**Kick-off: radio-controlled football robot**

We mould small housings and gears for appliance makers, and we want a toy of our own. Families playing indoor table and floor football asked for a radio-controlled footballer: a small figure with two legs that moves about, gathers a ball and shoots. Plan for 200,000 a year.

What it has to do:

- Play with our existing ball, 36 mm across and 5 g, and answer our existing 2.4 GHz handset.
- Run at 0.4 m/s or more on smooth indoor floors and table tops, and spin on the spot.
- Shoot with either leg. One leg should lift the ball and the other keep it low. The kick must look like a snap, not a push.
- Let the player trade easy gathering against close control of the ball, without tools.
- Hold its arms in whatever pose a child sets by hand.
- Show from across a room that it is switched on.

Limits:

- No more than 140 mm in height, width or length, with the arms hanging.
- No more than 230 g ready to play.
- It must not fall over when it starts hard, stops or kicks.
- It runs on ordinary dry cells from any shop. These may be reached only with a tool, and nothing small may come loose when they are changed (IEC 62115 applies).
- Children will hold it back, force the legs and drive it into walls. The drives must survive that, and fingers and lint must stay out of them.

About us: our presses are single-shot, so one moulding has one colour and one material. We have no ultrasonic welder. Final assembly is by hand on a bench, by people with screwdrivers.

**Design reasoning**

**Legs that kick, wheels that drive**

The first question is whether the legs should walk. A hip about 54 mm above the floor, swinging 25 degrees each way, gives a step of 2 × 54 × sin 25° = 46 mm. At 0.4 m/s that is almost nine steps a second, on a figure that must not fall over. So the legs only kick, and the robot rolls on two wheels hidden in struts behind them.

Each wheel gets its own motor, so that running them against each other spins the robot on the spot. A steered wheel would need an actuator too, and would have to turn through a right angle to do that. The third point of support is an acetal button under the nose, 46.5 mm ahead of the axle. A castor would need room to swing between the boots.

The tyres are 21 mm across, with their middles 40.5 mm apart. With a size 130 motor at 12,500 rpm and a reduction of 3 × 2.8 × 3 = 25.2, the wheel turns at 496 rpm unloaded, or 0.55 m/s. That leaves a margin over 0.4 for drag and tired cells, but 1.1 V a cell uses it up: 0.55 × 3.3 / 4.5 = 0.40 m/s. The motor stalls at 3 mN m, so the wheel gets 3 × 25.2 × 0.65 = 49 mN m. It can use only what the tyre grips, with half of the 2 N weight on it and a friction of 0.8: 1 × 0.8 × 10.5 mm = 8.4 mN m. A quarter of stall, 12 mN m, covers that.

Laid across the robot between the wheels, the two motors would take 50 mm and push the wheels out of the struts, which end about 25 mm from the middle. I lay each motor along its strut instead and turn the corner with a crown gear. A strut gear then leads to the wheel. Teeth are module 0.5, acetal against nylon, on 2 mm steel pins. If a child holds the wheel at stall, the last mesh carries 49 / 7.5 = 6.5 N on 2 mm of face, about 6.5 / (2 × 0.5 × 0.3) = 22 MPa. Acetal yields at about 65, so it takes that. The rotor's inertia, when a turning wheel is caught, comes on top and must be worked out.

The tyre reaches 10.5 mm from the wheel's axis, and the strut gear's axis is only 10.05 mm away. A pin through to the outer cover would hit the rubber, so that gear turns on a short headed stud.

If tyre and gears shared one room, lint that came up past the tyre would wind into the teeth. So the wheel carries a flange 20 mm across between the two, and a collar inside the side cover runs round the tyre down to the base. The collar is 21.9 mm wide, which leaves (21.9 - 21) / 2 = 0.45 mm round the rubber. The slot in the base comes within 0.4 mm of tyre and flange at its upper edge; underneath, 3.4 mm is open at each end of the tyre.

A hard start will try to lift the nose, since the cells sit far back. Two skids under the heel, 15 mm behind the axle and 0.4 mm off the floor, catch it after about 1.5 degrees.

**One motor for two legs**

A motor for each leg would be simplest to control. Side by side, two cans take 30 mm, and the legs begin 11.8 mm from the middle. End to end they take 50 mm in a gear case 46 mm high. One behind the other, they run into the battery bay. One reversible motor it is, upright in the middle plane.

Three stages, 3 × 3.4 × 3 = 30.6 to 1, turn an upright rocker. Turned one way, it pushes the left leg's crank pin forward; turned the other way, the right one's. The idle leg rests on its stop. At stall the rocker has 3 × 30.6 × 0.65 = 60 mN m. Its lever shortens from 8.5 to 6.4 mm over the stroke, and the pin acts 5.9 mm below the hip, so the leg gets 41 to 55 mN m. A torsion spring takes 14 of that at rest and 24 at full swing. The leg swings 50 degrees, which moves a point 50 mm below the hip 38 mm forward. I estimate 0.1 s for the stroke, still to be tested.

The spring has to drive the train backward on the return, which rules out a worm. A short reverse pulse helps it start.

A leg that strikes something at speed would load the teeth with the rotor's inertia. So the last gear drives the rocker through a cross pin held in V-grooves by an 11 N spring, and lets go at about 80 mN m. That is above the motor's 60 on purpose, so that a stalled motor alone can't slip it; a leg that meets its stop at speed can. The controller ends the stall when the current rises. A broad lug on each leg's lever takes the stop at both ends, so the crank pin carries only the rocker's push.

**Gathering and shooting**

Two flat blades reach forward along the floor and guide the ball to the boots. Each turns on a pin under its foot and clicks into two settings 5 degrees apart. The mouth is about 71 mm wide in one and 52 mm in the other, so a 36 mm ball enters either. The click is a tooth on a sprung arm of the base. The arm is 2.9 mm wide and bends 0.9 mm over 18.4 mm, a strain of 3 × 2.9 × 0.9 / (2 × 18.4²) = 1.2 %, which ABS should stand, since it yields at about 2 %, though the corner at the root adds strain and its life is to be tested. If it cracks, the arm must be longer.

The left boot has a scooped toe that leans back 10 mm over its height, to get under the ball. The right toe leans back only 4 mm and drives it along the floor.

Each arm turns on a stub of the chest with an O-ring squeezed from 1.5 to 1.2 mm. An arm of about 3 g needs under 1 mN m to hold any pose, and I expect 10 to 30.

**Cells, board and leads**

Three AA cells would give long play but weigh 69 g. Three AAA weigh 34.5 g, and the robot comes to 205 g with them; with AA it would be 240. So three AAA lie side by side in a bay on the back, under a door with one M2 screw. A nylon washer keeps the screw in the door. Ribs stand 0.6 mm proud of each plus contact, so the flat end of a reversed cell can't touch it, and a transistor on the board blocks reversed polarity as well.

The main board carries the 2.4 GHz controller and three motor bridges, with a shunt in each so that a stalled motor is cut off within 0.3 s. Two red lamps behind a red polycarbonate visor show that the power is on. No lead crosses a moving joint. Five plugs are of one series, since a swap among them should do no damage; that is to be tested. The eyes' socket is on the 3.3 V rail and gets a smaller series that no other plug fits.

**Shells and assembly**

At 200,000 a year every plastic piece that we shape ourselves is injection moulded. The shells are ABS, mostly with 1.2 mm walls. Single-shot presses mean that each colour is a piece of its own and the tyres are stretched on. Without welding, the shells are screwed, snapped or glued.

The gear case splits in the middle plane, so the kick train is laid into the right half and the left half closes it. Chest, head and battery box follow, then the hip shaft. Each strut is loaded lying on its side, and its cover is shut with three screws. The base goes on from below, the plugs of the motors and eyes go in from above, and the hood closes over them. Then come the arms, and last the cells and the door. To open a wheel drive again, the base comes off first, since the blades stand beside the feet, and then that side cover, with the arm swung up.

**Where it stands**

- Size: met. It is 122 mm high, 114 mm wide and about 123 mm long with the blades in the longer setting, against 140.
- Mass: 205 g by estimate, inside 230.
- Speed: 0.55 m/s unloaded; 0.4 on the floor is to be tested. Below 1.1 V a cell it is missed, unless the reduction is lowered. Spinning on the spot is met by the two separate drives: with half the weight on it, the button drags with 1 × 0.2 × 46.5 = 9 mN m, and the tyres give 1 × 0.8 × 20.25 = 16.
- Ball and handset: the ball fits both blade settings, and the board has the 2.4 GHz radio; pairing is to be tested.
- Kick: either leg, met. Its snap, the lifted shot and the low shot are to be tested.
- Gathering: two settings without tools, met. The detents' feel and life are to be tested; they are the least certain snap in the toy.
- Arms and glowing eyes: provided; hold and visibility to be tested.
- Standing up to starts, stops and kicks: to be tested, with the skids as a backstop.
- Cells: reached only with a screwdriver, and the screw stays in the door. IEC 62115 is to be tested.
- Rough handling: to be tested. The clutch guards the kick train, but a leg forced back by hand against the rocker still loads its crank pin, with up to 80 / 6.4 = 12.5 N before the clutch slips. What the stop lugs bear when a leg is forced past its range must be worked out. The wheel drives have no clutch and rely on the cut-off.
- Fingers and lint: of the drives, only the wheels come through the floor, and the gap round each tyre narrows to 0.4 mm, which keeps fingers out. Flange and collar close the gears off from the tyre's opening, except for that running gap and one of 1 mm between the two. Fine lint and hair are thinner than either, so how much still gets through is to be tested. To keep it out, the flange needs a soft seal all round, at the base too, such as a felt ring, which isn't in the model yet.

Some weak spots stay open. The gear case's pegs for the battery box stand only 0.75 mm proud, and the chest's snaps are shallow too; both rely on the screws that follow. Some moulds have steep shut-offs and sharp inside corners; these need more slope and radii before steel is cut.

design.py (build123d, millimetres) builds the pieces and their assembly, and ends with product, the parts list, where each made piece names the folder of its shop programs. Its other words: bodies: what moves as one, the first standing still; joins: how the copies of a body hold; joints: a tree, each at 0 in the pose drawn; flexible: thin and springy; stops: copies that meet at the end of a range; couples: gears, screws, belts and cables; followers: pushed along until they touch; rolls: how it runs on the floor; springs: their two ends; cables: drawn only; order: each copy with the way it comes from, and how far; show: about six seconds of the product at work; along: threaded on before the wire is fixed; limbs: a latch, tab or flap that bends as part of its piece; yearly: how many are made in a year; spec: the ratings, loads, sizes and flows of such a product; drives: what moves each axis; tools: tool points with their payload. Part 1 of 3:

FILE: design.py
"""Radio-controlled football robot: two hidden wheels, two kicking legs, two ball blades."""

import math
from collections import namedtuple
from functools import cache

from build123d import *


# The robot faces -y and its left is +x. Sided pieces are drawn for the left and mirrored.
# Outlines are lists of corners (u, v) or (u, v, radius); side outlines are (y, z).

# ---- Moulding and screws
WALL = 1.2
DRAFT = math.tan(math.radians(1))
RIB_DRAFT = math.tan(math.radians(0.6))
GAP = 0.1  # between shells
PILOT_D = 1.6  # for a 2 mm tapping screw
CLEAR_D = 2.3
WELL_D = 4.3  # takes the screw's head
BOSS_D = 4.2
PIN_D = 2  # ISO 2338 gear pins
PIN_TIGHT = 1.97  # for knurled and grooved pins
PIN_SEAT = 2.04
PIN_FREE = 2.12
SLOT_PLAY = 0.2  # beside a pin or lug in its slot
STOP_PLAY = 0.2  # degrees, at each end of a stop's slot

# ---- Axes
HIP = (7, 54)
KICK = 50  # forward swing of a leg
SHOULDER = (10, 90)
RIGHT_ARM_RAISED = 50
EAR = (3, 104.7)
DOME = (9.5, 70)
TYRE_D = 21
WHEEL = (47, TYRE_D / 2)
BLADE_PIVOT = (29.6, 53)
BLADE_SWING = 5  # from the wide to the narrow setting

# ---- Gears: (wheel, pinion) teeth on each hub
MODULE = 0.5
SHIFT = 0.3  # plus on pinions, minus on wheels
BACKLASH = 0.05  # off each tooth
CENTRE_PLAY = 0.05
PINION_Z = 8
CROWN_Z = (24, 10)
CLUSTER_Z = (28, 10)
WHEEL_Z = 30
FIRST_Z = (24, 10)
SECOND_Z = (34, 12)
CLUTCH_Z = 36

# ---- Size 130 motor
MOTOR_D = 20.1
MOTOR_FLATS = 15.1
MOTOR_L = 25
MOTOR_CAP = 5
MOTOR_TABS = 3
MOTOR_TAB_AT = 6.6
MOTOR_BOSS_D = 6.1
MOTOR_BOSS_H = 1.6
MOTOR_SHAFT_D = 2
MOTOR_SHAFT_L = 8
MOTOR_RPM = 12500  # at 4.5 V
MOTOR_STALL = 0.003  # N m
PINION_L = 4
PINION_BORE = 1.96  # light on the shaft, whose knurl carries the torque


def polar(r, angle, about=(0, 0)):
    return about[0] + r * math.cos(math.radians(angle)), about[1] + r * math.sin(math.radians(angle))


def bearing(a, b):
    return math.degrees(math.atan2(b[1] - a[1], b[0] - a[0]))


def centres(a, b):
    return MODULE * (a + b) / 2 + CENTRE_PLAY


def between(a, to_a, b, to_b):
    """The place at two given distances from a and b, on the left of the way from a to b."""
    span = math.dist(a, b)
    return polar(to_a, bearing(a, b) + math.degrees(math.acos((to_a**2 + span**2 - to_b**2) / (2 * to_a * span))), a)


# ---- Wheel drive in each strut
STRUT_LEAN = 35
CROWN = (48, 29.8)
CROWN_REACH = 12.5  # from its axis to the motor's face
MOTOR_X = 20.2
MOTOR_FACE = polar(CROWN_REACH, 90 + STRUT_LEAN, CROWN)
CLUSTER = between(CROWN, centres(CROWN_Z[1], CLUSTER_Z[0]), WHEEL, centres(CLUSTER_Z[1], WHEEL_Z))
GEAR_X = 11.8  # where the hubs begin
CROWN_BACK = 4.6  # these and the next are measured from GEAR_X
CROWN_HUB = 6.2
CROWN_RING = (5.7, 6.9)
CLUSTER_FACE = 1.8
CLUSTER_PINION = 4.2
CLUSTER_L = 4.5
WHEEL_GEAR = (2.2, 5.7)
WHEEL_FLANGE = (WHEEL_GEAR[1], 6.5)
WHEEL_HUB = 8.6
WHEEL_L = 10.4
RIM_D = 16.6
TYRE_BORE = 16.2  # stretched onto the rim
WHEEL_FLANGE_D = 20  # it parts the gears from the tyre's opening
TYRE_COLLAR = (10.9, 11.8)  # a rib of the side cover round the tyre, which keeps lint from the gears: radii
PIN_X = 8.5
PIN_L = 14
STUD_L = 8  # the strut gear turns on a knurled stud
STUD_HEAD = (3.4, 0.7)
WHEEL_RATIO = CROWN_Z[0] / PINION_Z * CLUSTER_Z[0] / CROWN_Z[1] * WHEEL_Z / CLUSTER_Z[1]

# ---- Kick drive, on upright axes in the middle plane
CRANK_R = 6.5  # the lever's pin below the hip
CRANK_D = 3.2
CRANK_TIP_X = 5.4
CRANK_ROOT_D, CRANK_CONE_X, CRANK_FILLET = 4.2, 9.4, 0.3  # it thickens toward the lever, beyond the rocker's reach
CRANK_REST = KICK / 2 - 90
CRANK = polar(CRANK_R, CRANK_REST)
ROCKER_R = 8.5
ROCKER_TIP_D = 2.6
ROCKER_Y = HIP[0] + CRANK[0] + (CRANK_D + ROCKER_TIP_D) / 2 + GAP
ROCKER_SWING = math.degrees(math.asin((2 * CRANK[0] + GAP) / ROCKER_R))
ROCKER_Z = 45.5  # its lower shoulder; the next are measured from it
PADDLE = (0.5, 4.5)
PADDLE_T = 2.2
STEM_D = 3.8
STEM_COLLAR = (16.8, 18)
STEM_TOP = 29.4
JOURNAL_D = 2.4
CLUTCH_SPRING = (0.7, 5.7, 8, 11)  # wire, outside, fitted and free length: 11 N
CLUTCH_FOOT = STEM_COLLAR[1] + CLUTCH_SPRING[2]
CLUTCH_H = 3
CLUTCH_FLOOR = 0.9  # under the grooves
CLUTCH_GROOVE = 0.9  # depth of a 90 degree V
CLUTCH_GROOVES = 3
CLUTCH_PIN = (1.5, 12)
CLUTCH_PIN_AT = CLUTCH_FOOT + CLUTCH_FLOOR + CLUTCH_PIN[0] * math.sqrt(0.5)
SECOND_Y = ROCKER_Y + centres(CLUTCH_Z, SECOND_Z[1])
FIRST_Y = SECOND_Y + centres(SECOND_Z[0], FIRST_Z[1])
KICK_MOTOR_Y = FIRST_Y - centres(FIRST_Z[0], PINION_Z)
KICK_MOTOR_Z = 60
SHELF = 1.3
UPPER_SHELF_Z = 66.6
FIRST_FOOT = KICK_MOTOR_Z + SHELF + 0.2
SECOND_FOOT = UPPER_SHELF_Z + SHELF + 0.2
HUB_D, SECOND_HUB_D = 3.8, 3.2  # the second gear's hub stands beside the motor's shaft
GEAR_TOP = ROCKER_Z + STEM_TOP
KICK_RATIO = FIRST_Z[0] / PINION_Z * SECOND_Z[0] / FIRST_Z[1] * CLUTCH_Z / SECOND_Z[1]
HIP_SHAFT_D = 3
HIP_SHAFT_L = 53
HIP_STOP = (5.4, 8.6, 65, 105, 9.1)  # a lug of the lever, in a slot of the case: radii, angles of its two faces, tip
SPRING_WIRE = 0.6  # 14 N mm at rest, 24 at full swing
SPRING_R = 3.2
SPRING_PITCH = 0.65
SPRING_X = 4.6
SPRING_LEGS = (7, 10.8)
SPRING_PRELOAD = 75  # degrees by which the spring is wound up at rest
SPRING_PEG, SPRING_PEG_D, SPRING_PEG_TIP = (7, 77), 2.4, 2.6  # on the lever's lug: (radius, angle)
SPRING_PEG_CONE = (2, 0.7)  # its lead-in lies beyond the coils, so that the wire stays on the straight shank: long, wide
SPRING_START = 105
SPRING_END = SPRING_PEG[1] + math.degrees(math.acos((SPRING_R + (SPRING_PEG_D + SPRING_WIRE) / 2) / SPRING_PEG[0]))
SPRING_WRAP = 6 * 360 + SPRING_START - SPRING_END
SPRING_POST_D = 2.6
SPRING_POST_TIP = 4  # of the second post
SPRING_LIFT = 0.6  # the spring waits, wound, on its second post, until the peg's cone lifts it off by so much
SPRING_POSTS = [polar(SPRING_R + (SPRING_WIRE + SPRING_POST_D) / 2 + clear, angle, polar(leg - 1.4, angle + way, HIP))
                for angle, way, leg, clear in zip((SPRING_START, SPRING_END), (90, -90), SPRING_LEGS, (0.02, SPRING_LIFT))]

# ---- Chassis
FLOOR_Z = (1, 3)  # the base that it stands on
CASE_X = 11.5
CASE_IN = CASE_X - WALL
CASE_TOP = 76.4
DRUM_R = 13
DRUM = (5.6, 57)
DRUM_FRONT, DRUM_BOTTOM, DRUM_TOP = DRUM[0] - DRUM_R, DRUM[1] - DRUM_R, 63.8
CASE = [(DRUM_FRONT, DRUM_TOP), (DRUM_FRONT, DRUM_BOTTOM, DRUM_R), (18.3, DRUM_BOTTOM, 1), (18.3, 30.3, 3), (42, 30.3, 3), (49.2, 33, 3),
        (49.2, 45.6, 3), (44.4, 52.6, 3), (44.6, 65.5, 3), (40.7, CASE_TOP, 2), (1, CASE_TOP, 2), (1, DRUM_TOP, 1)]
STRUT_PLATE = [(30.8, 33), (35.3, 26), (38.2, 20.5), (32.5, 8), (32.3, FLOOR_Z[1] + GAP), (59.4, FLOOR_Z[1] + GAP), (59.2, 21), (58, 30.4), (55, 34.8), (51.8, 36.5), (48, 40)]
CASE_SCREWS = [(0.8, 60.2), (19.3, 63.4), (43.2, 36.9)]
CASE_SEAT_X = 2.6
STRUT_SCREW = (37.5, 29.5)
STRUT_POST_X = 16.4
DOME_POST = (9.7, 15.2)  # the chest's wall snaps over its end
DOME_TUBE_D = 4.5  # of the post, and of the side cover's tube that meets it in the chest's eye
BASE_SCREWS = [(7.6, 37.5), (7.6, 55.5)]  # (x, y)
LEAD_EXIT = (44.5, 56)  # a notch in the seam of the case, below the gears, for the kick motor's leads
LEAD_NOTCH_D = 2.6
BAND_X = 7.6
BAND_ARC = 78

# ---- The back, which leans forward: (across, up the back, out of the door's face)
BACK_LEAN = 20
BACK_FOOT = (62.3, 58.5)
BACK = Plane((0, *BACK_FOOT), x_dir=(-1, 0, 0), z_dir=(0, *polar(1, BACK_LEAN)))
CELL_D, CELL_L, CELL_PITCH = 10.3, 44.3, 11  # IEC LR03
CELL_DEPTH = 6.9
BAY = (2.5, 51.9)
PLUS_END = {-1: 0, 0: 1, 1: 0}  # for each cell, the end of the bay at which its plus lies
MARK = (4.4, 1, 0.3, 6.5)  # the polarity signs in the bay's floor: length, width, depth, distance from the end
BOX_X = 17.85
BOX_FLOOR = 13.4
BOX_CHIN = (-8.5, 3.5)  # the step below the door: how far down, how deep
DOOR_X, DOOR_FACE_X, DOOR_L, DOOR_DEEP = 19.3, 14.8, 44, 11
DOOR_PANEL = (13.6, 52.4)
DOOR_SCREW_UP = -3.8
KEEPER = (1.85, 3.2, 0.3)  # grips the screw's thread and keeps it in the door: bore, outside, thickness
SWITCH_AT = (8.6, -4)
SWITCH = (8.6, 4.4, 4.5)
SWITCH_TRAVEL = 2
SWITCH_FOOT = -BOX_CHIN[1] - WALL - SWITCH[2]
NUT_POCKET = 2.2
BACKING = (-6.2, -4.9, -17.9)  # the chassis' rib behind switch and nut: lower side, upper side, root
LUG = (-5.5, -11.4)  # screws through the side covers: up, out
HOOD_LUG = (48.3, -21.6)
BOX_PEG, BOX_PEG_D, BOX_PEG_H = (20.5, -21), 3, 0.75  # on both sides of the case; the box's ears snap over them
BOX_PADS = (8, 13.5, 22, 0.75)  # lie on the back of the case: across, from, to, height
BOARD = (30, 23, 1)
BOARD_UP, BOARD_DEPTH = 38.3, 18.4
BOARD_HOLES = [(-11.8, -8.8), (11.8, -8.8)]
# Side-entry sockets: (x, y, turn) of the middle between their pins. Four open upward and two sideways, all under the hood
PLUGS = {"right motor": (-10.8, 2.5, 180), "eyes": (-3.6, 2.5, 180), "kick motor": (3.6, 2.5, 180), "left motor": (10.8, 2.5, 180), "cells": (6.3, -2.8, 90), "switch": (-6.3, -2.8, 270)}
# A series of plugs. The socket and the plug's nose and head are (wide, long, high); mouth is measured from the pins; a lead enters by the cavity.
Series = namedtuple("Series", "pitch pin hole tail socket mouth nose head key cavity")
PH = Series(pitch=2, pin=0.5, hole=0.75, tail=3.4, socket=(5.9, 7.6, 4.8), mouth=6.25, nose=(4.8, 4.85, 3.4), head=(5.8, 2, 4.5), key=1, cavity=1.2)  # JST PH
PICOBLADE = Series(pitch=1.25, pin=0.3, hole=0.5, tail=2.3, socket=(4.25, 5.5, 3.5), mouth=4.45, nose=(2.95, 3, 2.3), head=(4.25, 1, 3.2), key=0.6, cavity=1)  # Molex PicoBlade
SERIES = {name: PICOBLADE if name == "eyes" else PH for name in PLUGS}  # no other lead fits the socket on the 3.3 V rail
PH_PLUGS = [name for name in PLUGS if SERIES[name] is PH]
LEAD_D = 0.9  # 28 AWG
STRIP = 0.3  # battery contacts
CONTACT_W, CONTACT_H, CONTACT_BRIDGE = 5.4, 9.7, 2.4
CONTACT_AXIS = BOX_FLOOR - WALL - CELL_DEPTH
BUTTON = (2.3, 0.5)  # embossed; it meets a cell's plus, or centres the spring for its minus: flat top, height
CONTACT_RIB = (1.3, 1.4, 7.2, 2.2)  # beside each contact, 0.6 proud of its button, so that only a plus pip reaches it: width, depth, height, height of the sill
CELL_SPRING = (0.45, 4.3, BAY[1] - BAY[0] - CELL_L - 2 * STRIP - BUTTON[1], 6.8)  # wire, outside, fitted and free length: 3.3 to 5.5 N on cells of 43.3 to 44.5
BARB = (0.08, 0.7, 1.7)  # on both edges: height, start, end
TAIL = (2.4, 4.4, 1)  # width, length, hole for the lead


def on_back(up, out):
    p = BACK.from_local_coords((0, up, out))
    return p.Y, p.Z


def on_strut(across, up):
    """A place beside the wheel motor, measured from its face."""
    return polar(across, STRUT_LEAN, polar(up, 90 + STRUT_LEAN, MOTOR_FACE))


# ---- Side covers
RIM_X = CASE_X + GAP
FLANK_X = 20.7
FENDER_TOP = 66.6
FENDER_FRONT = -3.7
YOKE = [(14.4, 100.8), (27.2, FENDER_TOP)]  # the seam between chest and hood
BELT = [(19.5, 66.1), (44.6, 83.3)]  # the seam between hood and side cover
FLANK = [(22, 80.5), (27.3, 66.4), (10, 66.4), (13, 57.5), (20.2, 56.6), (22, 52), (44, 38), (51, 41.3), (56.3, 46.5), (55.5, 52), (42, 90)]
FENDER = [(FENDER_FRONT, 70), (FENDER_FRONT, 50.8, 2), (8.6, 48.3, 2), (19, 56, 2), (11.5, 70)]
FENDER_FACE = [(0, 40), (30.1, 40), (27.5, 64, 2), (25.2, FENDER_TOP, 2), (0, FENDER_TOP + 0.4)]  # (x, z)
ARCH = [(-7, 66), (-2.2, 66), (-2.2, 62.6), (5, 62.6), (17, 57), (17, 44), (-7, 44)]
ARCH_FACE = [(0, 40), (26.4, 40), (24.9, 62.4, 3), (0, 62.8)]
DOME_SHAPE = [(RIM_X - 0.5, 12.45), (17.9, 12.3), (21.8, 10.2), (24.9, 7.2), (25.6, 3.6)]  # (x, radius)
MOTOR_BOX = (11.7, -1.7, 26.7)  # half width, lower end, upper end
MOTOR_BOX_X = MOTOR_X + MOTOR_FLATS / 2 + 0.05 + WALL
LOUVRES = [10 + 2.4 * k for k in range(5)]
FOOT = [(37.8, 20.5, 2), (32.1, 8, 2), (31.8, -2), (59.8, -2), (59.5, 21, 2), (58.4, 30.5, 2), (46.4, 47.6), (31.6, 37.6), (39, 27.4, 1)]
FOOT_X = 25.2
FOOT_WEB = [(30.2, 35), (34.6, 26.3, 2), (41, 23.5), (46, 39), (35, 44)]
STRUT_RIDGE = [(-4.5, -0.2), (-4.5, -13), (1, -17), (7.4, -14), (7.4, -0.2)]  # (across, up)
RAMS = [48.4, 54.8]  # two upright mock cylinders on each foot
FLANGE = [(24.5, 34.2), (29.7, 34.2, 2), (31.5, 42, 8), (31.5, 59, 4), (24.5, 59)]  # (x, y)
FLANGE_Z = (8.42, 9.9)
PLINTH, PLINTH_TOP = [(24.5, 35.6), (28.4, 35.6, 1.5), (29.7, 42.5, 8), (29.7, 58.6, 3), (24.5, 58.6)], 11.1  # the step on the flange
SIDE_SEATS = (22.9, 17.9, 19.3)  # where the three screws bear
APRON = [(55.7, 45.3), (51.5, 41.35), (54.2, 37.1), (52.9, 36.3), (49.6, 41.6), (54.6, 46.4)]

# ---- Chest: (y, height in the middle, height at the edge) along its top
CHEST_TOP = [(-12.5, 82.6, 81.6), (-5.5, 91.8, 89.8), (1.5, 95.4, 93.8), (8.5, 97.4, 96.6), (15.5, 99.4, 99), (30, 101.5, 101)]
CHEST_SIDE = (14.9, 0.05)  # half width at y = -8, and its growth toward the back
CHEST_FRONT = [(60, -8.5), (100, -10.8)]  # (z, y) of the middle
CHEST_CROWN = 1.9
CHEST_BOTTOM = 65.2
CHEST_EYE = (9.6, 17.8)  # the ring round each of its two fixing holes: diameter, outer x
CHEST_LEDGE = (9.2, 21, 1.7, 2)  # a rib on each side that lies on the gear case, with a lip beside it: inner x, rear y, width and depth of the lip
SHOULDER_D = 12.6
SHOULDER_BLEND = 1.2
ARM_RANGE = (-20, 160)  # forward from hanging
ARM_LUG = (3.3, 5.1, 62, 17.4)  # runs in a groove of the chest: radii, half angle, tip
SHOULDER_X = 20.6
STUB_D, STUB_X = 5, 26.6
RING = (5, 1.5)  # friction O-ring: bore, cord
RING_SQUEEZED = 1.2
RING_X = STUB_X - RING_SQUEEZED
WASHER_D, WASHER_BORE, WASHER_T = 8, 2.7, 0.8  # DIN 9021

# ---- Hood
HOOD = [(0, [(28, 64), (13.6, 102.6, 1.5), (43.7, 112.2, 2.5), (59.5, 68)]), (15, [(28.2, 64.3), (13.9, 102.2, 1.5), (43.7, 111.2, 2.5), (59.2, 68.3)]),
        (18.6, [(28.3, 64.4), (14.3, 101.4, 1.5), (40.9, 109.8, 2.5), (55.9, 68.4)]), (FLANK_X, [(29.2, 64.5), (15.8, 99.8, 1.5), (39.3, 107.4, 2.5), (53.4, 68.5)])]
HUMP = [(19, 99), (16.8, 113.4, 1.5), (33, 114.4, 2), (40, 108.5), (38, 103)]
HUMP_X = 14.2
HUMP_SCREW = (23, 109)

# ---- Head, about the axis of the ears: rows of (height, half outline from the nose to the nape)
SKULL = [(-8.7, [(0, -13.2), (5.6, -10, 2), (7.9, -4.5, 4), (8, 5, 4), (5, 9.4, 2), (0, 9.7)]),
         (-5.4, [(0, -13.9), (8.2, -9.4, 2), (10.8, -4, 4), (10.6, 6, 4), (6, 11, 2), (0, 11.3)]),
         (-1.7, [(0, -14.4), (8.9, -10, 2), (11.4, -4.3, 4), (11.3, 6.5, 4), (6.5, 11.7, 2), (0, 12)]),
         (2.3, [(0, -15.6), (9.3, -11.2, 2), (11.8, -4.3, 4), (11.8, 6.8, 4), (7, 12.4, 2), (0, 12.7)]),
         (8, [(0, -16.7), (10, -12.8, 2), (12.7, -3, 4), (13.1, 7, 4), (7.5, 13.2, 2), (0, 13.5)]),
         (9.8, [(0, -16.2), (9.4, -12.4, 2), (12.2, -3, 4), (13, 7, 4), (7.4, 13, 2), (0, 13.3)]),
         (19, [(0, -12.6), (7.6, -10, 2), (9.6, -2, 4), (10, 5.5, 4), (6, 10, 2), (0, 10.3)])]
JAW = [(-16, -9), (-4, -5.7), (14, -5.3), (14, -12), (-16, -12)]  # the cheeks' lower edge rises toward the ears
CROWN_OF_HEAD = [(-19, 7.2), (-1, 17.3), (16, 9.4)]  # (y, z) on the arc that is turned for the helmet
HELMET_AXIS_Z = -1.5
EAR_R, EAR_X = 6.6, 14.4
NECK = [(0, -8.2), (3.5, -8.1, 0.6), (4, -6.4, 0.3), (7.3, -3.4, 3), (7.5, 8.8, 2), (0, 9)]
NECK_BOTTOM = -15
HEAD_SCREW = (3.4, -1.6)  # (x, y), up through the chest's collar
COLLAR_T = 1.4
LEAD_NOTCH = -9.2
NECK_SCREW = (3.5, -11.8)
HEAD_PEG = (4.4, 7.6)
VISOR = [(-18, 2), (-15, 2.2), (-11.5, 3.8), (-7.4, 3.9), (-7.4, 0.2), (-9.6, -1.2), (-11.3, -2.8, 1.5), (-13, -2.6, 1.5), (-13.9, -1.6), (-18, -1.6)]
VISOR_PLAY = 0.16
EYE = (5.4, -11.2, 0.7)
EYE_R = 2.9
CREST = [(0, -13.2), (2.1, -12.6, 1), (2.7, -8, 6), (1.8, 1, 1), (0, 1.4)]  # (x, y)
VENTS = [[(6, -6.5), (11, -8.5), (11, 1.8), (6, 1.5)], [(2.6, 4.2, 1), (8.6, 5, 1), (7, 9, 1), (2.6, 9.8, 1)]]  # sunk into the helmet, ahead of the ear and behind it
EYE_BOARD = (16, 9, 1)
EYE_BOARD_Y = -3.5
EYE_PADS = [(-1.8, -1.8), (1.8, -1.8)]

# ---- Legs, about the hip
LEG_X = CASE_X + 0.3
CAP_X = 13.8
CAP_SEAM = -5.5
THIGH = [(-10.4, 9.3, 9), (-7.2, -15.7), (8.1, -15.7), (9.7, 9.3, 8.6)]
THIGH_X, HUB_X = 21.4, 24.9
KNEE = [(-7.3, -11, 1.5), (-6.7, -15.3), (11, -15.3), (10, -8.3, 1.5)]
KNEE_X = 25.6
SHIN = [(-8, -11.6, 11.4, 31.2), (-26, 0.4, 19.6, 30.2), (-37, 7.7, 20, 29.2)]  # (z, front, back, outer x)
SHIN_SIDE = [(-9.6, -18.2), (-4.6, -12.4), (13, -10.3), (25, -10.3), (25, -21), (16.5, -34.2), (-9.6, -35.6)]
GUARD = [(-12, -17), (1, -16.4), (9, -13), (12, -13.6), (16.4, -26), (11, -32.4), (-12, -33.4)]
GUARD_X = 13.6
GUARD_T = 1.0
GUARD_PEGS = [(4.5, -19.5), (11, -27)]
ANKLE = (21.8, 11.2)  # (x, y)
ANKLE_D, ANKLE_END = 4.4, -41
LEVER_PEGS = [(-6, 1.5), (6, 1.5)]
BOOT_X = (12.3, 31.2)
BOOT_TOP = -35.7
SCOOP_TOE = [(-53.4, -4.9), (-51.2, -4.3), (-48.8, -0.2), (-45.4, 3.3), (-40, 5.1), (-34, 5.6), (-26, 6.2)]  # (z, y) of the left boot's face
BLUNT_TOE = [(-53.4, 1.2), (-51.2, 1.4), (-48.8, 2.3), (-45.4, 3.8), (-40, 5.1), (-34, 5.6), (-26, 6.2)]
BOOT_SIDE = [(-10, -60), (35, -60), (35, -38), (23, -28.2, 1), (21, -30.4), (17.6, BOOT_TOP, 2), (8, BOOT_TOP - 0.1, 2), (-10, BOOT_TOP - 9)]
SOLE = [(-15, -53), (6, -53), (21, -48.8), (22.3, -42.3), (27.7, -35), (27.8, -25), (40, -25), (40, -65), (-15, -65)]

# ---- Arms, about the shoulder
ARM_X = SHOULDER_X + 0.5
PAD = [(ARM_X, 6.6, 7.7, 4.3, 3.6), (28.3, 6.4, 7.5, 4.2, 3.5), (37.3, 4.8, -1.4, -3, 2.8)]  # (x, half depth, top, start of the bevel, half depth on top)
PAD_NOSE = [(15, -12), (25, -12), (40, -1.4), (40, 12), (15, 12)]  # (x, z)
PAD_BOTTOM = -4.9
PAD_PANEL = [(ARM_X, 3), (ARM_X, -1.6), (22.6, -1.6, 0.8), (25.6, -4.1, 0.8), (33, -4.1, 0.8), (34.4, -3, 0.4), (28, 3, 1)]  # raised on its front and back: (x, z)
PAD_STRIPE = [(ARM_X, -2.3), (28.3, -2.3), (36, -1.6), (36, 1.6), (28.3, 2.3), (ARM_X, 2.3)]  # and along its top: (x, y)
PANEL_H = 0.22
PAD_PLATE_X, PAD_PLATE_Z = 32.6, -6.2
ARM_HUB_D, ARM_HUB_X = 10.4, 28.6
ARM_WEB, ARM_WEB_X = 3.6, 31.6  # joins the hub to the arm: half width, end
ELBOW = (1, -13.7)
ELBOW_R, ELBOW_X = 3.9, 42.6
FOREARM_BEND = 23
FOREARM = [(0.6, 4.9, 40.7), (25, 5.6, 43.9)]  # (along, half width, outer x)
WRIST_AT, WRIST_R, WRIST_X = 24, 5.9, 45.3
UPPER_ARM = [(-3.2, -5.4), (-3, -16), (4.4, -16), (4.2, -5.4)]
UPPER_ARM_FACE = [(15, -4), (31.6, -4), (32.6, -6.3), (35.2, -6.4), (39.8, -12), (39.8, -20), (15, -20)]  # (x, z)
ARM_INSIDE = [(10, -5.9), (26.6, -6.3), (32.8, -12.2), (37.4, -38), (37.4, -60), (10, -60)]
HAND_X = 39
HAND = [(24, -4), (38, -3.6, 2), (38, 6.8, 2), (30, 6.6, 2), (24, 4)]  # (along, across)
FINGERS = [(36.8, -2.2), (36.8, 5.6)]
THUMB = [(21.5, 6), (24.8, 9.8)]
FINGER_R = 2.2
PALM_JAWS = (2.1, 3.3, 36.8, [(95, 175), (215, 295)])  # a clip inside the wrist's ring: radii, tip, arcs
ARM_WINDOWS = [(16.2, 17.8, -1.2, 1.2), (31, 32.6, 0, 2.4)]  # on both sides of the wrist: (along, along, across, across)

# ---- Base and blades, in plan
NOSE = [(0, -7.6), (3, -7.6, 1), (8.3, -3, 1.5), (8.3, 32)]
NOSE_TOP = [(-10, 17.6), (8, 17.6, 2), (18, 13, 3), (33, 13), (33, 30), (-10, 30)]
NOSE_WALL = 2.4
FLOOR = [(0, -7.7), (3.1, -7.7, 1), (8.4, -3.1, 1.5), (8.4, 32), (38.2, 32, 1), (38.2, 36.5, 3), (34.8, 56.4, 3), (25.4, 60, 2), (19.2, 60, 0.5), (16.5, 65.2, 3), (0, 65.6)]
HEEL = [(19.1, 60), (16.4, 65.1, 3), (0, 65.5)]
HEEL_TOP = 19
GLIDE = (0, 0.5)
GLIDE_D, GLIDE_STEM = 6, (3.4, 6.5)
GLIDE_BARB, GLIDE_SLIT = 0.4, 1.1
SKIDS = [(-12, 62), (12, 62)]
BLADE_PIN_D = 4.4
BLADE_STOP = (11, 19.5, -76, -66)  # a broad rib of the base, in a pocket of the blade: radii and angles about the pivot
BLADE_STOP_H = 3
DETENT = (36.4, 25)  # the tip of a tooth on a sprung arm of the base, which bends in the plane of the floor
DETENT_DEPTH, DETENT_TIP = 0.9, 0.4  # 2 to 4 N at the blade's hook lift it out of a notch
DETENT_FLANKS = (53, 38)  # inner and outer; the outer one is flatter, since a push on it bends the arm into the notch
DETENT_ROOT, DETENT_END, DETENT_SIDES = 18, 38.2, (26.9, 29.8)
DETENT_RIB = (10, 30.5, 1.2)  # deepens the floor along the arm, as far as the blade: from, to, height
DETENT_ARM = [(8, DETENT_SIDES[0]), (DETENT_END, DETENT_SIDES[0]), (DETENT_END, DETENT_SIDES[1], 0.5), (DETENT_ROOT, DETENT_SIDES[1], 1), (DETENT_ROOT, 32, 1), (21, 32), (21, 33), (8, 33)]
DETENT_LAND = [polar(math.dist(BLADE_PIVOT, DETENT) - DETENT_DEPTH, bearing(BLADE_PIVOT, DETENT) + turn, BLADE_PIVOT) for turn in (-8, 0, BLADE_SWING, BLADE_SWING + 6)]
BLADE_SEAT = [(20, 26), *DETENT_LAND, (41.1, 34), (35.2, 57.8), (34, 57.8), (34, 65), (20, 65)]  # where a blade lies on the base
BLADE_Z = 1.5
BLADE = [(26, 59.5, 1), (26, 48), (27.8, 36), (33.6, 32), (34.8, 19), (36.5, 0.5, 0.5), (46.4, -13, 2), (47.6, -30), (50, -44), (57, -44, 1), (55.8, -9.8, 2), (37, 60.3, 1.5)]
BLADE_BEVEL = [0.2] * 9 + [5, 5, 3]
BLADE_TOP = [(-46, 4.2), (-14, 5), (1, 8.4), (62, 8.4)]  # (y, z) at the inner edge
BLADE_FALL = 0.13  # of the top, toward the outer edge
HOOK = [(47.7, -28), (45, -37.5, 3), (36, -44.5, 1.5), (35.2, -55.6, 1.5), (45, -57, 1.5), (49, -50, 6), (56.9, -44.4, 1), (55, -28)]
HOOK_TOP = 4.3
BLADE_HOLLOWS = [[(33.3, 57.6), (33.3, 49.3), (27.4, 49.3), (27.9, 45), (38, 45), (35, 57.6)], [(28.2, 43.6), (29.1, 36.9), (32.2, 34.8), (30.3, 43.6)],
                 [(35, 32.2), (35.5, 27.2), (40.8, 28.9), (40.8, 32.2)], [(36, 23.4), (36.4, 19), (38.2, 1.2), (47.6, -11.8), (52.2, -11.8), (43.6, 23.4)]]  # underneath


# ---- Sketches and bodies that the pieces share


def cornered(corners):
    return [(c[0], c[1], c[2] if len(c) > 2 else 0) for c in corners]


def both_sides(half):
    """A whole outline from the half that runs from the middle line back to it."""
    return [*half, *((-c[0], *c[1:]) for c in reversed(half) if c[0])]


def inward(corners):
    """The normal of each side, pointing into the outline."""
    sides = list(zip(corners, corners[1:] + corners[:1]))
    turn = math.copysign(1, sum(a[0] * b[1] - b[0] * a[1] for a, b in sides))
    return [Vector(a[1] - b[1], b[0] - a[0]).normalized() * turn for a, b in sides]


def inset(corners, by):
    """The outline moved inward, by one size or by one for each side."""
    corners = cornered(corners)
    by = by if isinstance(by, list) else [by] * len(corners)
    normals, moved = inward(corners), []
    for k, (u, v, r) in enumerate(corners):
        m, n = normals[k - 1], normals[k]
        cross = m.X * n.Y - m.Y * n.X
        convex = math.copysign(1, m.dot(Vector(*corners[(k + 1) % len(corners)][:2]) - Vector(u, v)))
        radius = r and max(r - convex * min(by[k - 1], by[k]), 0.3)
        moved.append((u + (by[k - 1] * n.Y - by[k] * m.Y) / cross, v + (by[k] * m.X - by[k - 1] * n.X) / cross, radius))
    return moved


def outline(corners):
    """A closed wire through the corners, rounded where they have a radius."""
    corners, ends = cornered(corners), []
    for k, (u, v, r) in enumerate(corners):
        p = Vector(u, v)
        a, b = ((Vector(*c[:2]) - p).normalized() for c in (corners[k - 1], corners[(k + 1) % len(corners)]))
        half = math.acos(a.dot(b)) / 2
        ends.append((p + a * r / math.tan(half), p + (a + b).normalized() * (r / math.sin(half) - r), p + b * r / math.tan(half)) if r else (p, None, p))
    edges = []
    for (first, middle, last), (following, _, _) in zip(ends, ends[1:] + ends[:1]):
        edges += [Edge.make_three_point_arc(first, middle, last)] if middle is not None else []
        edges.append(Edge.make_line(last, following))
    return Wire(edges)


def lofted(plane, rows, wall=0, shut=(False, True), ruled=True):
    """A solid through rows of (height over the plane, outline). With a wall: the room inside it, which runs on past an end that isn't shut."""
    if wall:
        middles = [[(Vector(*a[:2]) + Vector(*b[:2])) / 2 for a, b in zip(c, c[1:] + c[:1])] for _, c in rows]
        slopes = [[(q - p).dot(n) / (rows[k + 1][0] - rows[k][0]) for p, q, n in zip(middles[k], middles[k + 1], inward(rows[k][1]))] for k in range(len(rows) - 1)]
        room = []
        for k, (height, corners) in enumerate(rows):
            near = slopes[max(k - 1, 0):k + 1]
            step = (wall if shut[0] else -1) if k == 0 else (-wall if shut[1] else 1) if k == len(rows) - 1 else 0
            pick = max if ruled else lambda sizes: sum(sizes) / len(sizes)
            room.append((height + step, inset(corners, [pick([s * step + wall * math.hypot(1, s) for s in side]) for side in zip(*near)])))
        rows = room
    return Solid.make_loft([plane.offset(height) * outline(corners) for height, corners in rows], ruled)


def mound(corners, foot, top, bevel=(0, 0), wall=0, plane=Plane.YZ):
    """A drafted body that stands on its outline, with a bevel (high, wide) round its top. With a wall: the room inside it."""
    high, wide = bevel
    base = inset(corners, wall) if wall else corners
    lean = lambda x: DRAFT * (x - foot)
    rows = [(foot - bool(wall), inset(base, lean(foot - bool(wall))))]
    if not high:
        return lofted(plane, rows + [(top - wall, inset(base, lean(top - wall)))])
    wide = wide if isinstance(wide, list) else [wide] * len(corners)
    ease = math.tan(math.atan2(max(wide), high) / 2)
    shoulder = top - high - wall * ease
    growth = (top - wall - shoulder) / high
    rows += [(shoulder, inset(base, lean(shoulder))), (top - wall, inset(base, [lean(top - wall) + w * growth for w in wide]))]
    return lofted(plane, rows)


def rib(corners, root, tip, plane=Plane.YZ):
    """An extrusion that narrows from its root to its tip."""
    return lofted(plane, [(root, inset(corners, 0)), (tip, inset(corners, RIB_DRAFT * abs(tip - root)))])


def slab(corners, start, end, plane=Plane.YZ):
    return Solid.extrude(Face(plane.offset(start) * outline(corners)), plane.z_dir * (end - start))


def opening(corners, start, end, plane=Plane.YZ):
    """A cut with draft, which has its outline at end and grows toward start."""
    return lofted(plane, [(start, inset(corners, -RIB_DRAFT * abs(end - start))), (end, inset(corners, 0))])


def box(u0, u1, v0, v1, r=0):
    return [(u0, v0, r), (u1, v0, r), (u1, v1, r), (u0, v1, r)]


def axis_plane(at, start, end, plane):
    return Plane(plane.from_local_coords((*at, start)), x_dir=plane.x_dir, z_dir=plane.z_dir * math.copysign(1, end - start))


def boss(at, d, root, tip, plane=Plane.YZ):
    """A round post, or the pin that cores a hole: d at its tip, with draft."""
    return Solid.make_cone(d / 2 + RIB_DRAFT * abs(tip - root), d / 2, abs(tip - root), axis_plane(at, root, tip, plane))


def rod(at, d, start, end, plane=Plane.YZ):
    return Solid.make_cylinder(d / 2, abs(end - start), axis_plane(at, start, end, plane))


def seat(at, d, mouth, floor, plane=Plane.YZ, shape=rod):
    """A hole with a lead-in at its mouth."""
    start = mouth - math.copysign(0.05, floor - mouth)
    return shape(at, d, start, floor, plane).fuse(Solid.make_cone(d / 2 + 0.4, d / 2 - 0.05, 0.45, axis_plane(at, start, floor, plane)))


def pilot(at, mouth, floor, plane=Plane.YZ, d=PILOT_D):
    """A cored hole with draft, for a tapping screw or a running pin."""
    return seat(at, d, mouth, floor, plane, boss)


def peg(at, d, root, tip, long, wide):
    """A drafted post along x, with a lead-in so long and so wide at its tip."""
    shoulder = tip - math.copysign(long, tip - root)
    return turned(at, [(root, 0), (root, d / 2 + RIB_DRAFT * abs(shoulder - root)), (shoulder, d / 2), (tip, d / 2 - wide), (tip, 0)])


def tied(at, d, toward, root, tip):
    """A boss along x with a web of its own width that runs toward that angle, into a wall."""
    corner = lambda along, side: polar(side * d / 2, toward + 90, polar(along, toward, at))
    return rib([(*corner(-d / 2, 1), d / 2 - 0.2), (*corner(-d / 2, -1), d / 2 - 0.2), corner(d + 1, -1), corner(d + 1, 1)], root, tip)


def turned(at, profile, plane=Plane.YZ):
    """A body of revolution about the plane's normal, from corners (along the axis, radius)."""
    section = Plane(plane.from_local_coords((*at, 0)), x_dir=plane.z_dir, z_dir=plane.y_dir)
    return Solid.revolve(Face(section * outline(profile)), 360, Axis(section.origin, plane.z_dir))


def ring_sector(at, inner, outer, start, end, root, tip, plane=Plane.YZ):
    """A part of a ring about the plane's normal that narrows from its root to its tip."""

    def rim(x, lean):
        ease = math.degrees(lean / outer)
        a, b = ([polar(r, angle, at) for angle in (start + ease, (start + end) / 2, end - ease)] for r in (inner + lean, outer - lean))
        return plane.offset(x) * Wire([Edge.make_three_point_arc(*a), Edge.make_line(a[2], b[2]), Edge.make_three_point_arc(*b[::-1]), Edge.make_line(b[0], a[0])])

    return Solid.make_loft([rim(root, 0), rim(tip, RIB_DRAFT * abs(tip - root))], True)


def pin_slot(about, reach, start, swing, d, low, high):
    """A curved slot through a side wall, in which a pin of diameter d runs clear."""
    with BuildPart(mode=Mode.PRIVATE) as room:
        with BuildSketch(Plane.YZ.offset(low)):
            with BuildLine() as path:
                CenterArc(about, reach, start, swing)
            SlotArc(path.wire(), d + 2 * SLOT_PLAY)
        extrude(amount=high - low)
    return room.part


def vee(at, turn, length, apex, depth):
    """A level groove of 90 degrees that runs toward that angle."""
    plane = Plane((*at, apex), x_dir=(*polar(1, turn + 90), 0), z_dir=(*polar(1, turn), 0))
    return slab([(0, 0), (-depth, depth), (depth, depth)], -length / 2, length / 2, plane)


def capsule(a, b, r):
    a, b = Vector(a), Vector(b)
    length, tip = (b - a).length, r * math.sqrt(0.5)
    section = Plane(a, x_dir=b - a, z_dir=(b - a).cross(Vector(1, 0, 0)))
    edges = [Edge.make_three_point_arc((-r, 0), (-tip, tip), (0, r)), Edge.make_line((0, r), (length, r)),
             Edge.make_three_point_arc((length, r), (length + tip, tip), (length + r, 0)), Edge.make_line((length + r, 0), (-r, 0))]
    return Solid.revolve(Face(section * Wire(edges)), 360, Axis(a, b - a))


def teeth(count, start, end):
    """Involute teeth of 20 degrees about z, the first one toward +x."""
    shift = SHIFT if count < 17 else -SHIFT
    pitch, angle = MODULE * count / 2, math.radians(20)
    base, tip, root = pitch * math.cos(angle), pitch + MODULE * (0.9 + shift), pitch - MODULE * (1.2 - shift)
    involute = lambda a: math.tan(a) - a
    half = lambda r: math.degrees((MODULE * (math.pi / 2 + 2 * shift * math.tan(angle)) - BACKLASH) / (2 * pitch) + involute(angle) - involute(math.acos(min(base / r, 1))))
    radii, edges = (root, (max(root, base) + tip) / 2, tip), []
    for at in (360 * k / count for k in range(count)):
        rising, falling = [polar(r, at - half(r)) for r in radii], [polar(r, at + half(r)) for r in reversed(radii)]
        edges += [Edge.make_three_point_arc(*rising), Edge.make_line(rising[-1], falling[0]), Edge.make_three_point_arc(*falling),
                  Edge.make_line(falling[-1], polar(root, at + 360 / count - half(root)))]
    return Solid.extrude(Face(Wire(edges)).moved(Pos(Z=start)), Vector(0, 0, end - start))


def meshed(turn, count, toward, other):
    """How a gear of other teeth stands, to mesh with one of count teeth that is turned by turn and sees it toward that angle."""
    return toward + 180 - 180 / other + (toward - turn) * count / other


def mirrored(shape):
    with BuildPart() as other:
        add(shape.mirror(Plane.YZ))
    return other.part


CUT = Mode.SUBTRACT
PLAN = Plane.XY
FRONT = Plane.XZ  # heights over it run toward -y
STRUT = Plane((0, *MOTOR_FACE), x_dir=(0, *polar(1, STRUT_LEAN)), z_dir=(1, 0, 0))
MIDDLE = (0, 0)


# ---- Chassis and pelvis


def drum_strip(outer, inner, arc, top):
    """A side outline that follows the pelvis drum between two depths, from the height top round to that angle."""
    curve = lambda depth: [polar(DRUM_R - depth, 180 + arc * k / 2, DRUM) for k in range(3)]
    a, b = curve(outer), curve(inner)
    heads = (a[0][0], top), (b[0][0], top)
    edges = [Edge.make_line(heads[0], a[0]), Edge.make_three_point_arc(*a), Edge.make_line(a[2], b[2]), Edge.make_three_point_arc(*b[::-1]),
             Edge.make_line(b[0], heads[1]), Edge.make_line(heads[1], heads[0])]
    return Face(Plane.YZ * Wire(edges))


def drum_slab(outer, inner, arc, top, start, end):
    return Solid.extrude(drum_strip(outer, inner, arc, top).moved(Pos(X=start)), Vector(end - start, 0, 0))


def case_body(wall=0):
    return mound(CASE, 0, CASE_X, (0.5, 0.5) if not wall else (0, 0), wall)


def motor_cradle(root, tip, half=7):
    """Two cross ribs with half seats for the wheel motor's bosses."""
    lean = RIB_DRAFT * abs(tip - root)
    ribs = [rib(box(-half, half, -1.3 - lean, lean / 2 - 0.05), root, tip, STRUT), rib(box(-4.8, 4.8, MOTOR_L + 0.05 - lean / 2, MOTOR_L + 1.3 + lean), root, tip, STRUT)]
    bosses = Solid.make_cylinder(MOTOR_BOSS_D / 2 + 0.05, MOTOR_L + 6, Plane((MOTOR_X, *on_strut(0, -3)), z_dir=STRUT.y_dir))
    return [r.cut(bosses) for r in ribs]


def backing(out, reach):
    """A rib that stands on the back of the case and ends just short of that depth in the battery box."""
    low, high, root = BACKING
    return rib([on_back(low, root), on_back(low, out - GAP), on_back(high, out - GAP), on_back(high, root)], 0, reach)


def hip_stop_slot():
    near, far, front_face, rear_face, tip = HIP_STOP
    return ring_sector(HIP, near - SLOT_PLAY, far + SLOT_PLAY, front_face - KICK - STOP_PLAY, rear_face + STOP_PLAY, LEG_X + 0.1, tip - 0.1)


def crank_slot():
    return pin_slot(HIP, CRANK_R, CRANK_REST + 2, -KICK - 4, CRANK_ROOT_D, CASE_IN - 0.5, CASE_X + 0.5)


def lead_notch():
    y, z = LEAD_EXIT
    return rod((0, z), LEAD_NOTCH_D, 3 - y, -3 - y, FRONT)

@cache
def chassis_half():
    inner, motor_foot = CASE_IN + 0.2, KICK_MOTOR_Z - MOTOR_L - 0.1
    front, rear = KICK_MOTOR_Y - MOTOR_FLATS / 2 - 0.05, KICK_MOTOR_Y + MOTOR_FLATS / 2 + 0.05
    with BuildPart() as half:
        add(case_body())
        add(slab(STRUT_PLATE, CASE_IN, CASE_X))
        add(rib(inset(CASE, -0.16), CASE_IN + 0.1, 0) & slab(STRUT_PLATE, -1, CASE_X))
        add(case_body(WALL), mode=CUT)
        # Shelves and seats of the kick train
        add(rib(box(23.4, FIRST_Y + 2.4, KICK_MOTOR_Z - 0.05, KICK_MOTOR_Z + SHELF + 0.1), inner, 0))
        add(rib(box(22, KICK_MOTOR_Y + 2.4, UPPER_SHELF_Z - 0.1, UPPER_SHELF_Z + SHELF + 0.1), inner, 0))
        add(rib([(19.2, motor_foot - 1.3), (24.2, motor_foot - 1.3), (24.2, motor_foot), (front, motor_foot), (front, 42.8), (19.2, 42.8)], inner, 0))
        add(rib([(rear + 1.3, motor_foot - 1.3), (31.4, motor_foot - 1.3), (31.4, motor_foot), (rear, motor_foot), (rear, 43), (rear + 1.3, 43)], inner, 0))
        add(rod((0, KICK_MOTOR_Y), MOTOR_BOSS_D + 0.1, KICK_MOTOR_Z - 1, KICK_MOTOR_Z + 2, PLAN), mode=CUT)
        add(rod((0, KICK_MOTOR_Y), MOTOR_SHAFT_D + 0.5, UPPER_SHELF_Z - 1, UPPER_SHELF_Z + 2, PLAN), mode=CUT)
        add([rod((0, FIRST_Y), PIN_FREE, KICK_MOTOR_Z - 1, CASE_TOP + 1, PLAN), rod((0, SECOND_Y), PIN_FREE, UPPER_SHELF_Z - 1, CASE_TOP + 1, PLAN)], mode=CUT)
        add([rod((0, ROCKER_Y), JOURNAL_D + 0.15, DRUM_BOTTOM - 1, ROCKER_Z + 1, PLAN), rod((0, ROCKER_Y), PIN_FREE, GEAR_TOP - 1, CASE_TOP + 1, PLAN)], mode=CUT)
        # Hip: shaft seat, two posts that hold the spring wound, the slot whose ends stop the leg, and the slot for its crank pin
        add([boss(HIP, 5, inner, GAP), boss(SPRING_POSTS[0], SPRING_POST_D, inner, SPRING_X - 1.6), boss(SPRING_POSTS[1], SPRING_POST_D, inner, SPRING_POST_TIP)])
        near, far, front_face, rear_face, tip = HIP_STOP
        add([ring_sector(HIP, near - 0.3, far + 0.3, face - 1 - 15 * (way < 0), face + 1 + 15 * (way > 0), inner, tip) for face, way in ((front_face - KICK, -1), (rear_face, 1))])
        add([boss(HIP, HIP_SHAFT_D + 0.04, 0, CASE_X), seat(HIP, HIP_SHAFT_D + 0.02, CASE_X, CASE_X - 0.3)], mode=CUT)
        add([hip_stop_slot(), crank_slot()], mode=CUT)
        add(lead_notch(), mode=CUT)
        # Window and groove for the pelvis band
        add(drum_slab(-1, 1.6, BAND_ARC + 0.5, DRUM_TOP + 1, -1, BAND_X + GAP), mode=CUT)
        add(drum_slab(2.7, 3.6, 45, 60.5, BAND_X, inner))
        # Wheel drive: pin seats, motor cradle and pads
        add([boss(at, 4.4, CASE_IN + 0.1, PIN_X - WALL) for at in (CROWN, CLUSTER, WHEEL)])
        add([rod(at, 3.8, CASE_IN, GEAR_X - 0.1) for at in (CROWN, CLUSTER, WHEEL)])
        add([seat(at, PIN_TIGHT, GEAR_X - 0.1, PIN_X - 0.1) for at in (CROWN, CLUSTER, WHEEL)], mode=CUT)
        add(motor_cradle(CASE_X - 0.2, MOTOR_X - 0.05))
        add([slab(box(-6, 6, up, up + 1), CASE_IN + 0.5, MOTOR_X - MOTOR_FLATS / 2 - 0.05, STRUT) for up in (3, 16)])
        # Posts for the side cover and the chest, a peg for the battery box, and lugs for the base
        add([boss(STRUT_SCREW, BOSS_D, CASE_IN + 0.3, STRUT_POST_X), boss(DOME, BOSS_D, CASE_IN + 0.3, DOME_POST[0])])
        add([peg(DOME, DOME_TUBE_D, CASE_IN + 0.3, DOME_POST[1], 0.25, 0.25), peg(on_back(*BOX_PEG), BOX_PEG_D, CASE_IN + 0.3, CASE_X + BOX_PEG_H, 0.25, 0.25)])
        add([pilot(STRUT_SCREW, STRUT_POST_X, CASE_IN + 1), pilot(DOME, DOME_POST[1], DOME_POST[0] - 0.5)], mode=CUT)
        add(backing(-BOX_CHIN[1] - WALL - NUT_POCKET, 2))
        for x, y in BASE_SCREWS:
            add(rib(box(y - 2.1, y + 2.1, FLOOR_Z[1] + 1.97, FLOOR_Z[1] + 8.5), CASE_IN + 0.3, x - 2.1))
            add(pilot((x, y), FLOOR_Z[1] + 2, FLOOR_Z[1] + 7.4, PLAN), mode=CUT)
    return half.part


def case_bosses(d):
    first, *others = CASE_SCREWS
    return [tied(first, d, 90, CASE_IN + 0.2, 0) & case_body(WALL / 2), *(boss(at, d, CASE_IN + 0.2, 0) for at in others)]


def make_left_chassis():
    with BuildPart() as chassis:
        add(chassis_half())
        add(case_bosses(WELL_D + 2))
        for at in CASE_SCREWS:
            add([boss(at, WELL_D, CASE_X + 0.1, CASE_SEAT_X), rod(at, CLEAR_D, -1, CASE_SEAT_X + 1), seat(at, 3.5, 0, 1.2)], mode=CUT)
    return chassis.part


def make_right_chassis():
    with BuildPart() as chassis:
        add(chassis_half())
        add([*case_bosses(BOSS_D), backing(SWITCH_FOOT, CASE_X - 0.6)])
        for at in CASE_SCREWS:
            add(rod(at, 3.4, 0.5, -1))  # the spigots locate the halves
            add(pilot(at, -1, 7), mode=CUT)
    return mirrored(chassis.part)


def make_pelvis_band():
    with BuildPart() as band:
        add(drum_slab(0, WALL, BAND_ARC, CHEST_BOTTOM - 0.5, -BAND_X, BAND_X))
        for side in (1, -1):  # tongues that the chassis halves trap
            add(drum_slab(1, 2.6, 44, 60, side * (BAND_X - WALL), side * BAND_X))
            add(drum_slab(1.4, 2.6, 44, 60, side * (BAND_X - 0.5), side * (CASE_IN - 0.7)))
            keeper = box(*sorted((side * (SPRING_X - 1.85), side * (SPRING_X - 0.4))), HIP[1] - 1.5, HIP[1] + 1.5)
            add(rib(keeper, -(DRUM_FRONT + 1.1), -(HIP[0] - SPRING_R + 0.4), FRONT))  # keeps the return spring on its boss
        add(slab(box(DRUM_FRONT - 0.3, DRUM_FRONT + 2.4, DRUM_TOP + GAP, CHEST_BOTTOM - GAP), -CASE_X, CASE_X))
    return band.part


# ---- Side covers


def chest_half_width(y):
    return CHEST_SIDE[0] + CHEST_SIDE[1] * (y + 8)


def ahead_of_yoke(back, bottom):
    """The side outline of all that lies ahead of the seam between chest and hood."""
    (y0, z0), (y1, z1) = YOKE
    at = lambda z: (y0 + (y1 - y0) * (z - z0) / (z1 - z0) + back, z)
    return [at(bottom), at(106), (-25, 106), (-25, bottom)]


def chest_pocket():
    """What the chest takes out of the side cover."""
    plan = [(-5, -20), (chest_half_width(-20) + GAP, -20), (chest_half_width(35) + GAP, 35), (-5, 35)]
    return slab(plan, 60, 100, PLAN) & lofted(Plane.YZ, [(x, ahead_of_yoke(0.1 + lean, FENDER_TOP + 0.1 - lean)) for x, lean in ((0, 0.2), (18, 0))])


def over_belt(lift):
    a, b = BELT
    along = bearing(a, b)
    a, b = polar(lift, along + 90, a), polar(lift, along + 90, b)
    return [polar(3.5, along, a), polar(20, along, b), (50, 125), (20, 125), (21.6, 76)]


def door_notch(start, end):
    return opening([on_back(-2, -DOOR_DEEP - 0.2), on_back(DOOR_L - 4.5, -DOOR_DEEP - 0.2), on_back(DOOR_L + 0.15, -1), on_back(DOOR_L + 0.15, 6), on_back(-2, 6)], start, end)


def box_pocket():
    return opening([on_back(up, out) for up, out in ((BOX_CHIN[0] - 0.2, -BOX_FLOOR - 0.8), (45, -BOX_FLOOR - 0.3), (45, 5), (BOX_CHIN[0] - 0.2, 5))], 0, BOX_X + 0.3)


def dome(wall=0):
    rim, skirt, cheek, brow, top = DOME_SHAPE
    profile = [(rim[0], 0), rim, skirt, (*cheek, 7), (*brow, 1.6), top, (top[0], 0)]
    return turned(DOME, inset(profile, [-bool(wall), wall, wall, wall, wall, wall, 0]))


def motor_box(wall=0):
    half, low, high = MOTOR_BOX
    return mound(box(-half, half, low, high, 2), RIM_X, MOTOR_BOX_X, (4.6, [0, 3, 0, 3]), wall, STRUT)


def fender(wall=0):
    return mound(FENDER, RIM_X, 33, wall=wall) & slab(inset(FENDER_FACE, wall), -25, 10, FRONT)


def side_bodies(wall=0):
    """The swellings of a side cover. With a wall: their rooms."""
    cap = mound(box(-MOTOR_TAB_AT - 2.8, MOTOR_TAB_AT + 2.8, MOTOR_L - 3, MOTOR_L + MOTOR_TABS + 2.4, 2.4), RIM_X, MOTOR_BOX_X - 4, (0.8, 0.8), wall, STRUT)
    bumps = [] if wall else [mound(box(t - 2, t + 2, MOTOR_L + 0.6, MOTOR_L + 4.4, 1.2), MOTOR_BOX_X - 4.6, MOTOR_BOX_X - 2.4, (0.8, 0.8), 0, STRUT) for t in (-5, 5)]
    ram = [(14, 0), (14, 2.1), (19, 2.1), (22.6, 1.5), (22.6, 0)] if wall else [(9.3, 0), (9.3, 3.1), (19.5, 3.1, 0.6), (19.9, 2.6), (24.2, 2.6, 1.4), (24.2, 0)]
    rams = [turned((FOOT_X - 0.2 - wall, y), ram, PLAN) for y in RAMS]
    return [mound(FLANK, RIM_X, FLANK_X, wall=wall), motor_box(wall), mound(FOOT, RIM_X, FOOT_X, (0.9, 0.9), wall), mound(FOOT_WEB, RIM_X, FLANK_X - 0.4, wall=wall),
            mound(STRUT_RIDGE, FOOT_X - 4, FOOT_X + 1.4, (1, 1), wall, STRUT), fender(wall), dome(wall), cap, *bumps, *rams]


def side_cuts():
    """Where the chest, hood, door, battery box, leg and base open the side cover."""
    return [chest_pocket(), opening(over_belt(-GAP / 2), 0, FLANK_X + 1), door_notch(0, FLANK_X + 1), box_pocket(), opening(ARCH, 0, 27) & slab(ARCH_FACE, -25, 10, FRONT),
            opening(box(25, 65, -5, FLOOR_Z[1] + 0.05), 0, FOOT_X + 1)]


@cache
def make_left_side():
    lug = on_back(*LUG)
    with BuildPart() as side:
        for body in side_bodies():
            add(body)
        for up in LOUVRES:
            add(rib(box(-3, MOTOR_BOX[0] - 1, up, up + 1.2), MOTOR_BOX_X - 4.5, MOTOR_BOX_X + 1, STRUT) & motor_box(-0.5))
        add([rib(box(1.5, 7.5, 2.4, 3.4), MOTOR_BOX_X - 0.3, MOTOR_BOX_X + 0.4, STRUT), boss((-6.4, 20.5), 1.4, MOTOR_BOX_X - 0.3, MOTOR_BOX_X + 0.4, STRUT)])  # a short rib and a pip on the motor box
        add([slab(box(2.6, 6.2, up, up + 1.1), FOOT_X + 1, FOOT_X + 2, STRUT) for up in (-4.5, -7, -9.5, -12)])
        add(lofted(Plane.YZ, [(x, box(30, 60, FLANGE_Z[0] + lean, FLANGE_Z[1] - lean)) for x, lean in ((24, 0), (33, 0.1))]) & slab(FLANGE, 5, 15, PLAN))
        add(lofted(Plane.YZ, [(x, box(30, 60, FLANGE_Z[0] + 0.5, PLINTH_TOP - lean)) for x, lean in ((24, 0), (33, 0.1))]) & slab(PLINTH, 5, 15, PLAN))
        for room in side_bodies(WALL):
            add(room, mode=CUT)
        for cut in (*side_cuts(), slab(box(-30, 80, -10, 100), -5, RIM_X)):
            add(cut, mode=CUT)
        add(rib(APRON, RIM_X + 1.5, GAP / 2))
        # Seats of the hip shaft, the gear pins and the motor
        add([boss(HIP, 5.6, 30, HUB_X + 0.3) & fender(WALL / 2), boss(CROWN, 3.9, FOOT_X + 0.6, GEAR_X + CROWN_HUB + 0.2), boss(WHEEL, 4.2, FOOT_X - 0.6, GEAR_X + WHEEL_HUB + 0.2)])
        add([seat(HIP, HIP_SHAFT_D + 0.04, HUB_X + 0.3, HIP_SHAFT_L / 2 + 0.2), pilot(CROWN, GEAR_X + CROWN_HUB + 0.2, PIN_X + PIN_L + 0.3, d=PIN_SEAT),
             seat(WHEEL, PIN_SEAT, GEAR_X + WHEEL_HUB + 0.2, PIN_X + PIN_L + 0.3)], mode=CUT)
        _, casing, foot, web, _, _, _, cap, *rams = side_bodies(WALL / 2)
        add(ring_sector(WHEEL, *TYRE_COLLAR, -60, 240, FOOT_X + 1.8, GEAR_X + WHEEL_FLANGE[0] - 0.1) & slab(box(30, 65, FLOOR_Z[1] + 0.15, 30), 0, FOOT_X - 0.7).fuse(*rams))
        add([r & casing.fuse(foot, cap) for r in motor_cradle(MOTOR_BOX_X, MOTOR_X + 0.05, MOTOR_BOX[0])])
        # Three sunk screws: in the dome, on the strut and behind the motor
        add([boss(DOME, WELL_D + 2.2, DOME_SHAPE[-1][0] - 0.4, SIDE_SEATS[0] - WALL), boss(DOME, DOME_TUBE_D, SIDE_SEATS[0] - 0.9, DOME_POST[1])])
        add([tied(STRUT_SCREW, WELL_D + 2.4, 215, FOOT_X, STRUT_POST_X) & foot.fuse(web, casing), boss(lug, WELL_D + 2.4, BOX_X, FLANK_X + 1.5)])
        for at, floor in zip((DOME, STRUT_SCREW, lug), SIDE_SEATS):
            add([boss(at, WELL_D, 27, floor), boss(at, CLEAR_D, 13, floor + 0.5)], mode=CUT)
        for angle in (172, 115, 58):  # dimples round the dome
            add(slab([polar(r, angle + a, DOME) for r, a in ((8.8, -7), (12.5, -5), (12.5, 5), (8.8, 7))], 22, 26) - dome(0.22), mode=CUT)
    return side.part


def make_right_side():
    return mirrored(make_left_side())


# ---- Chest and hood


def chest_body(wall=0):
    rows = [(-y, both_sides([(0, top, 38), (chest_half_width(y), edge - 1.2, 3.6), (chest_half_width(y), 55)])) for y, top, edge in CHEST_TOP]
    plans = [(z, both_sides([(0, y, 48), (12.6, y + CHEST_CROWN, 3), (19, y + CHEST_CROWN + 8), (19, 40)])) for z, y in CHEST_FRONT]
    return lofted(FRONT, rows[::-1], wall, (False, False), ruled=False) & lofted(PLAN, [(50, plans[0][1]), (108, plans[1][1])], wall, (False, False))
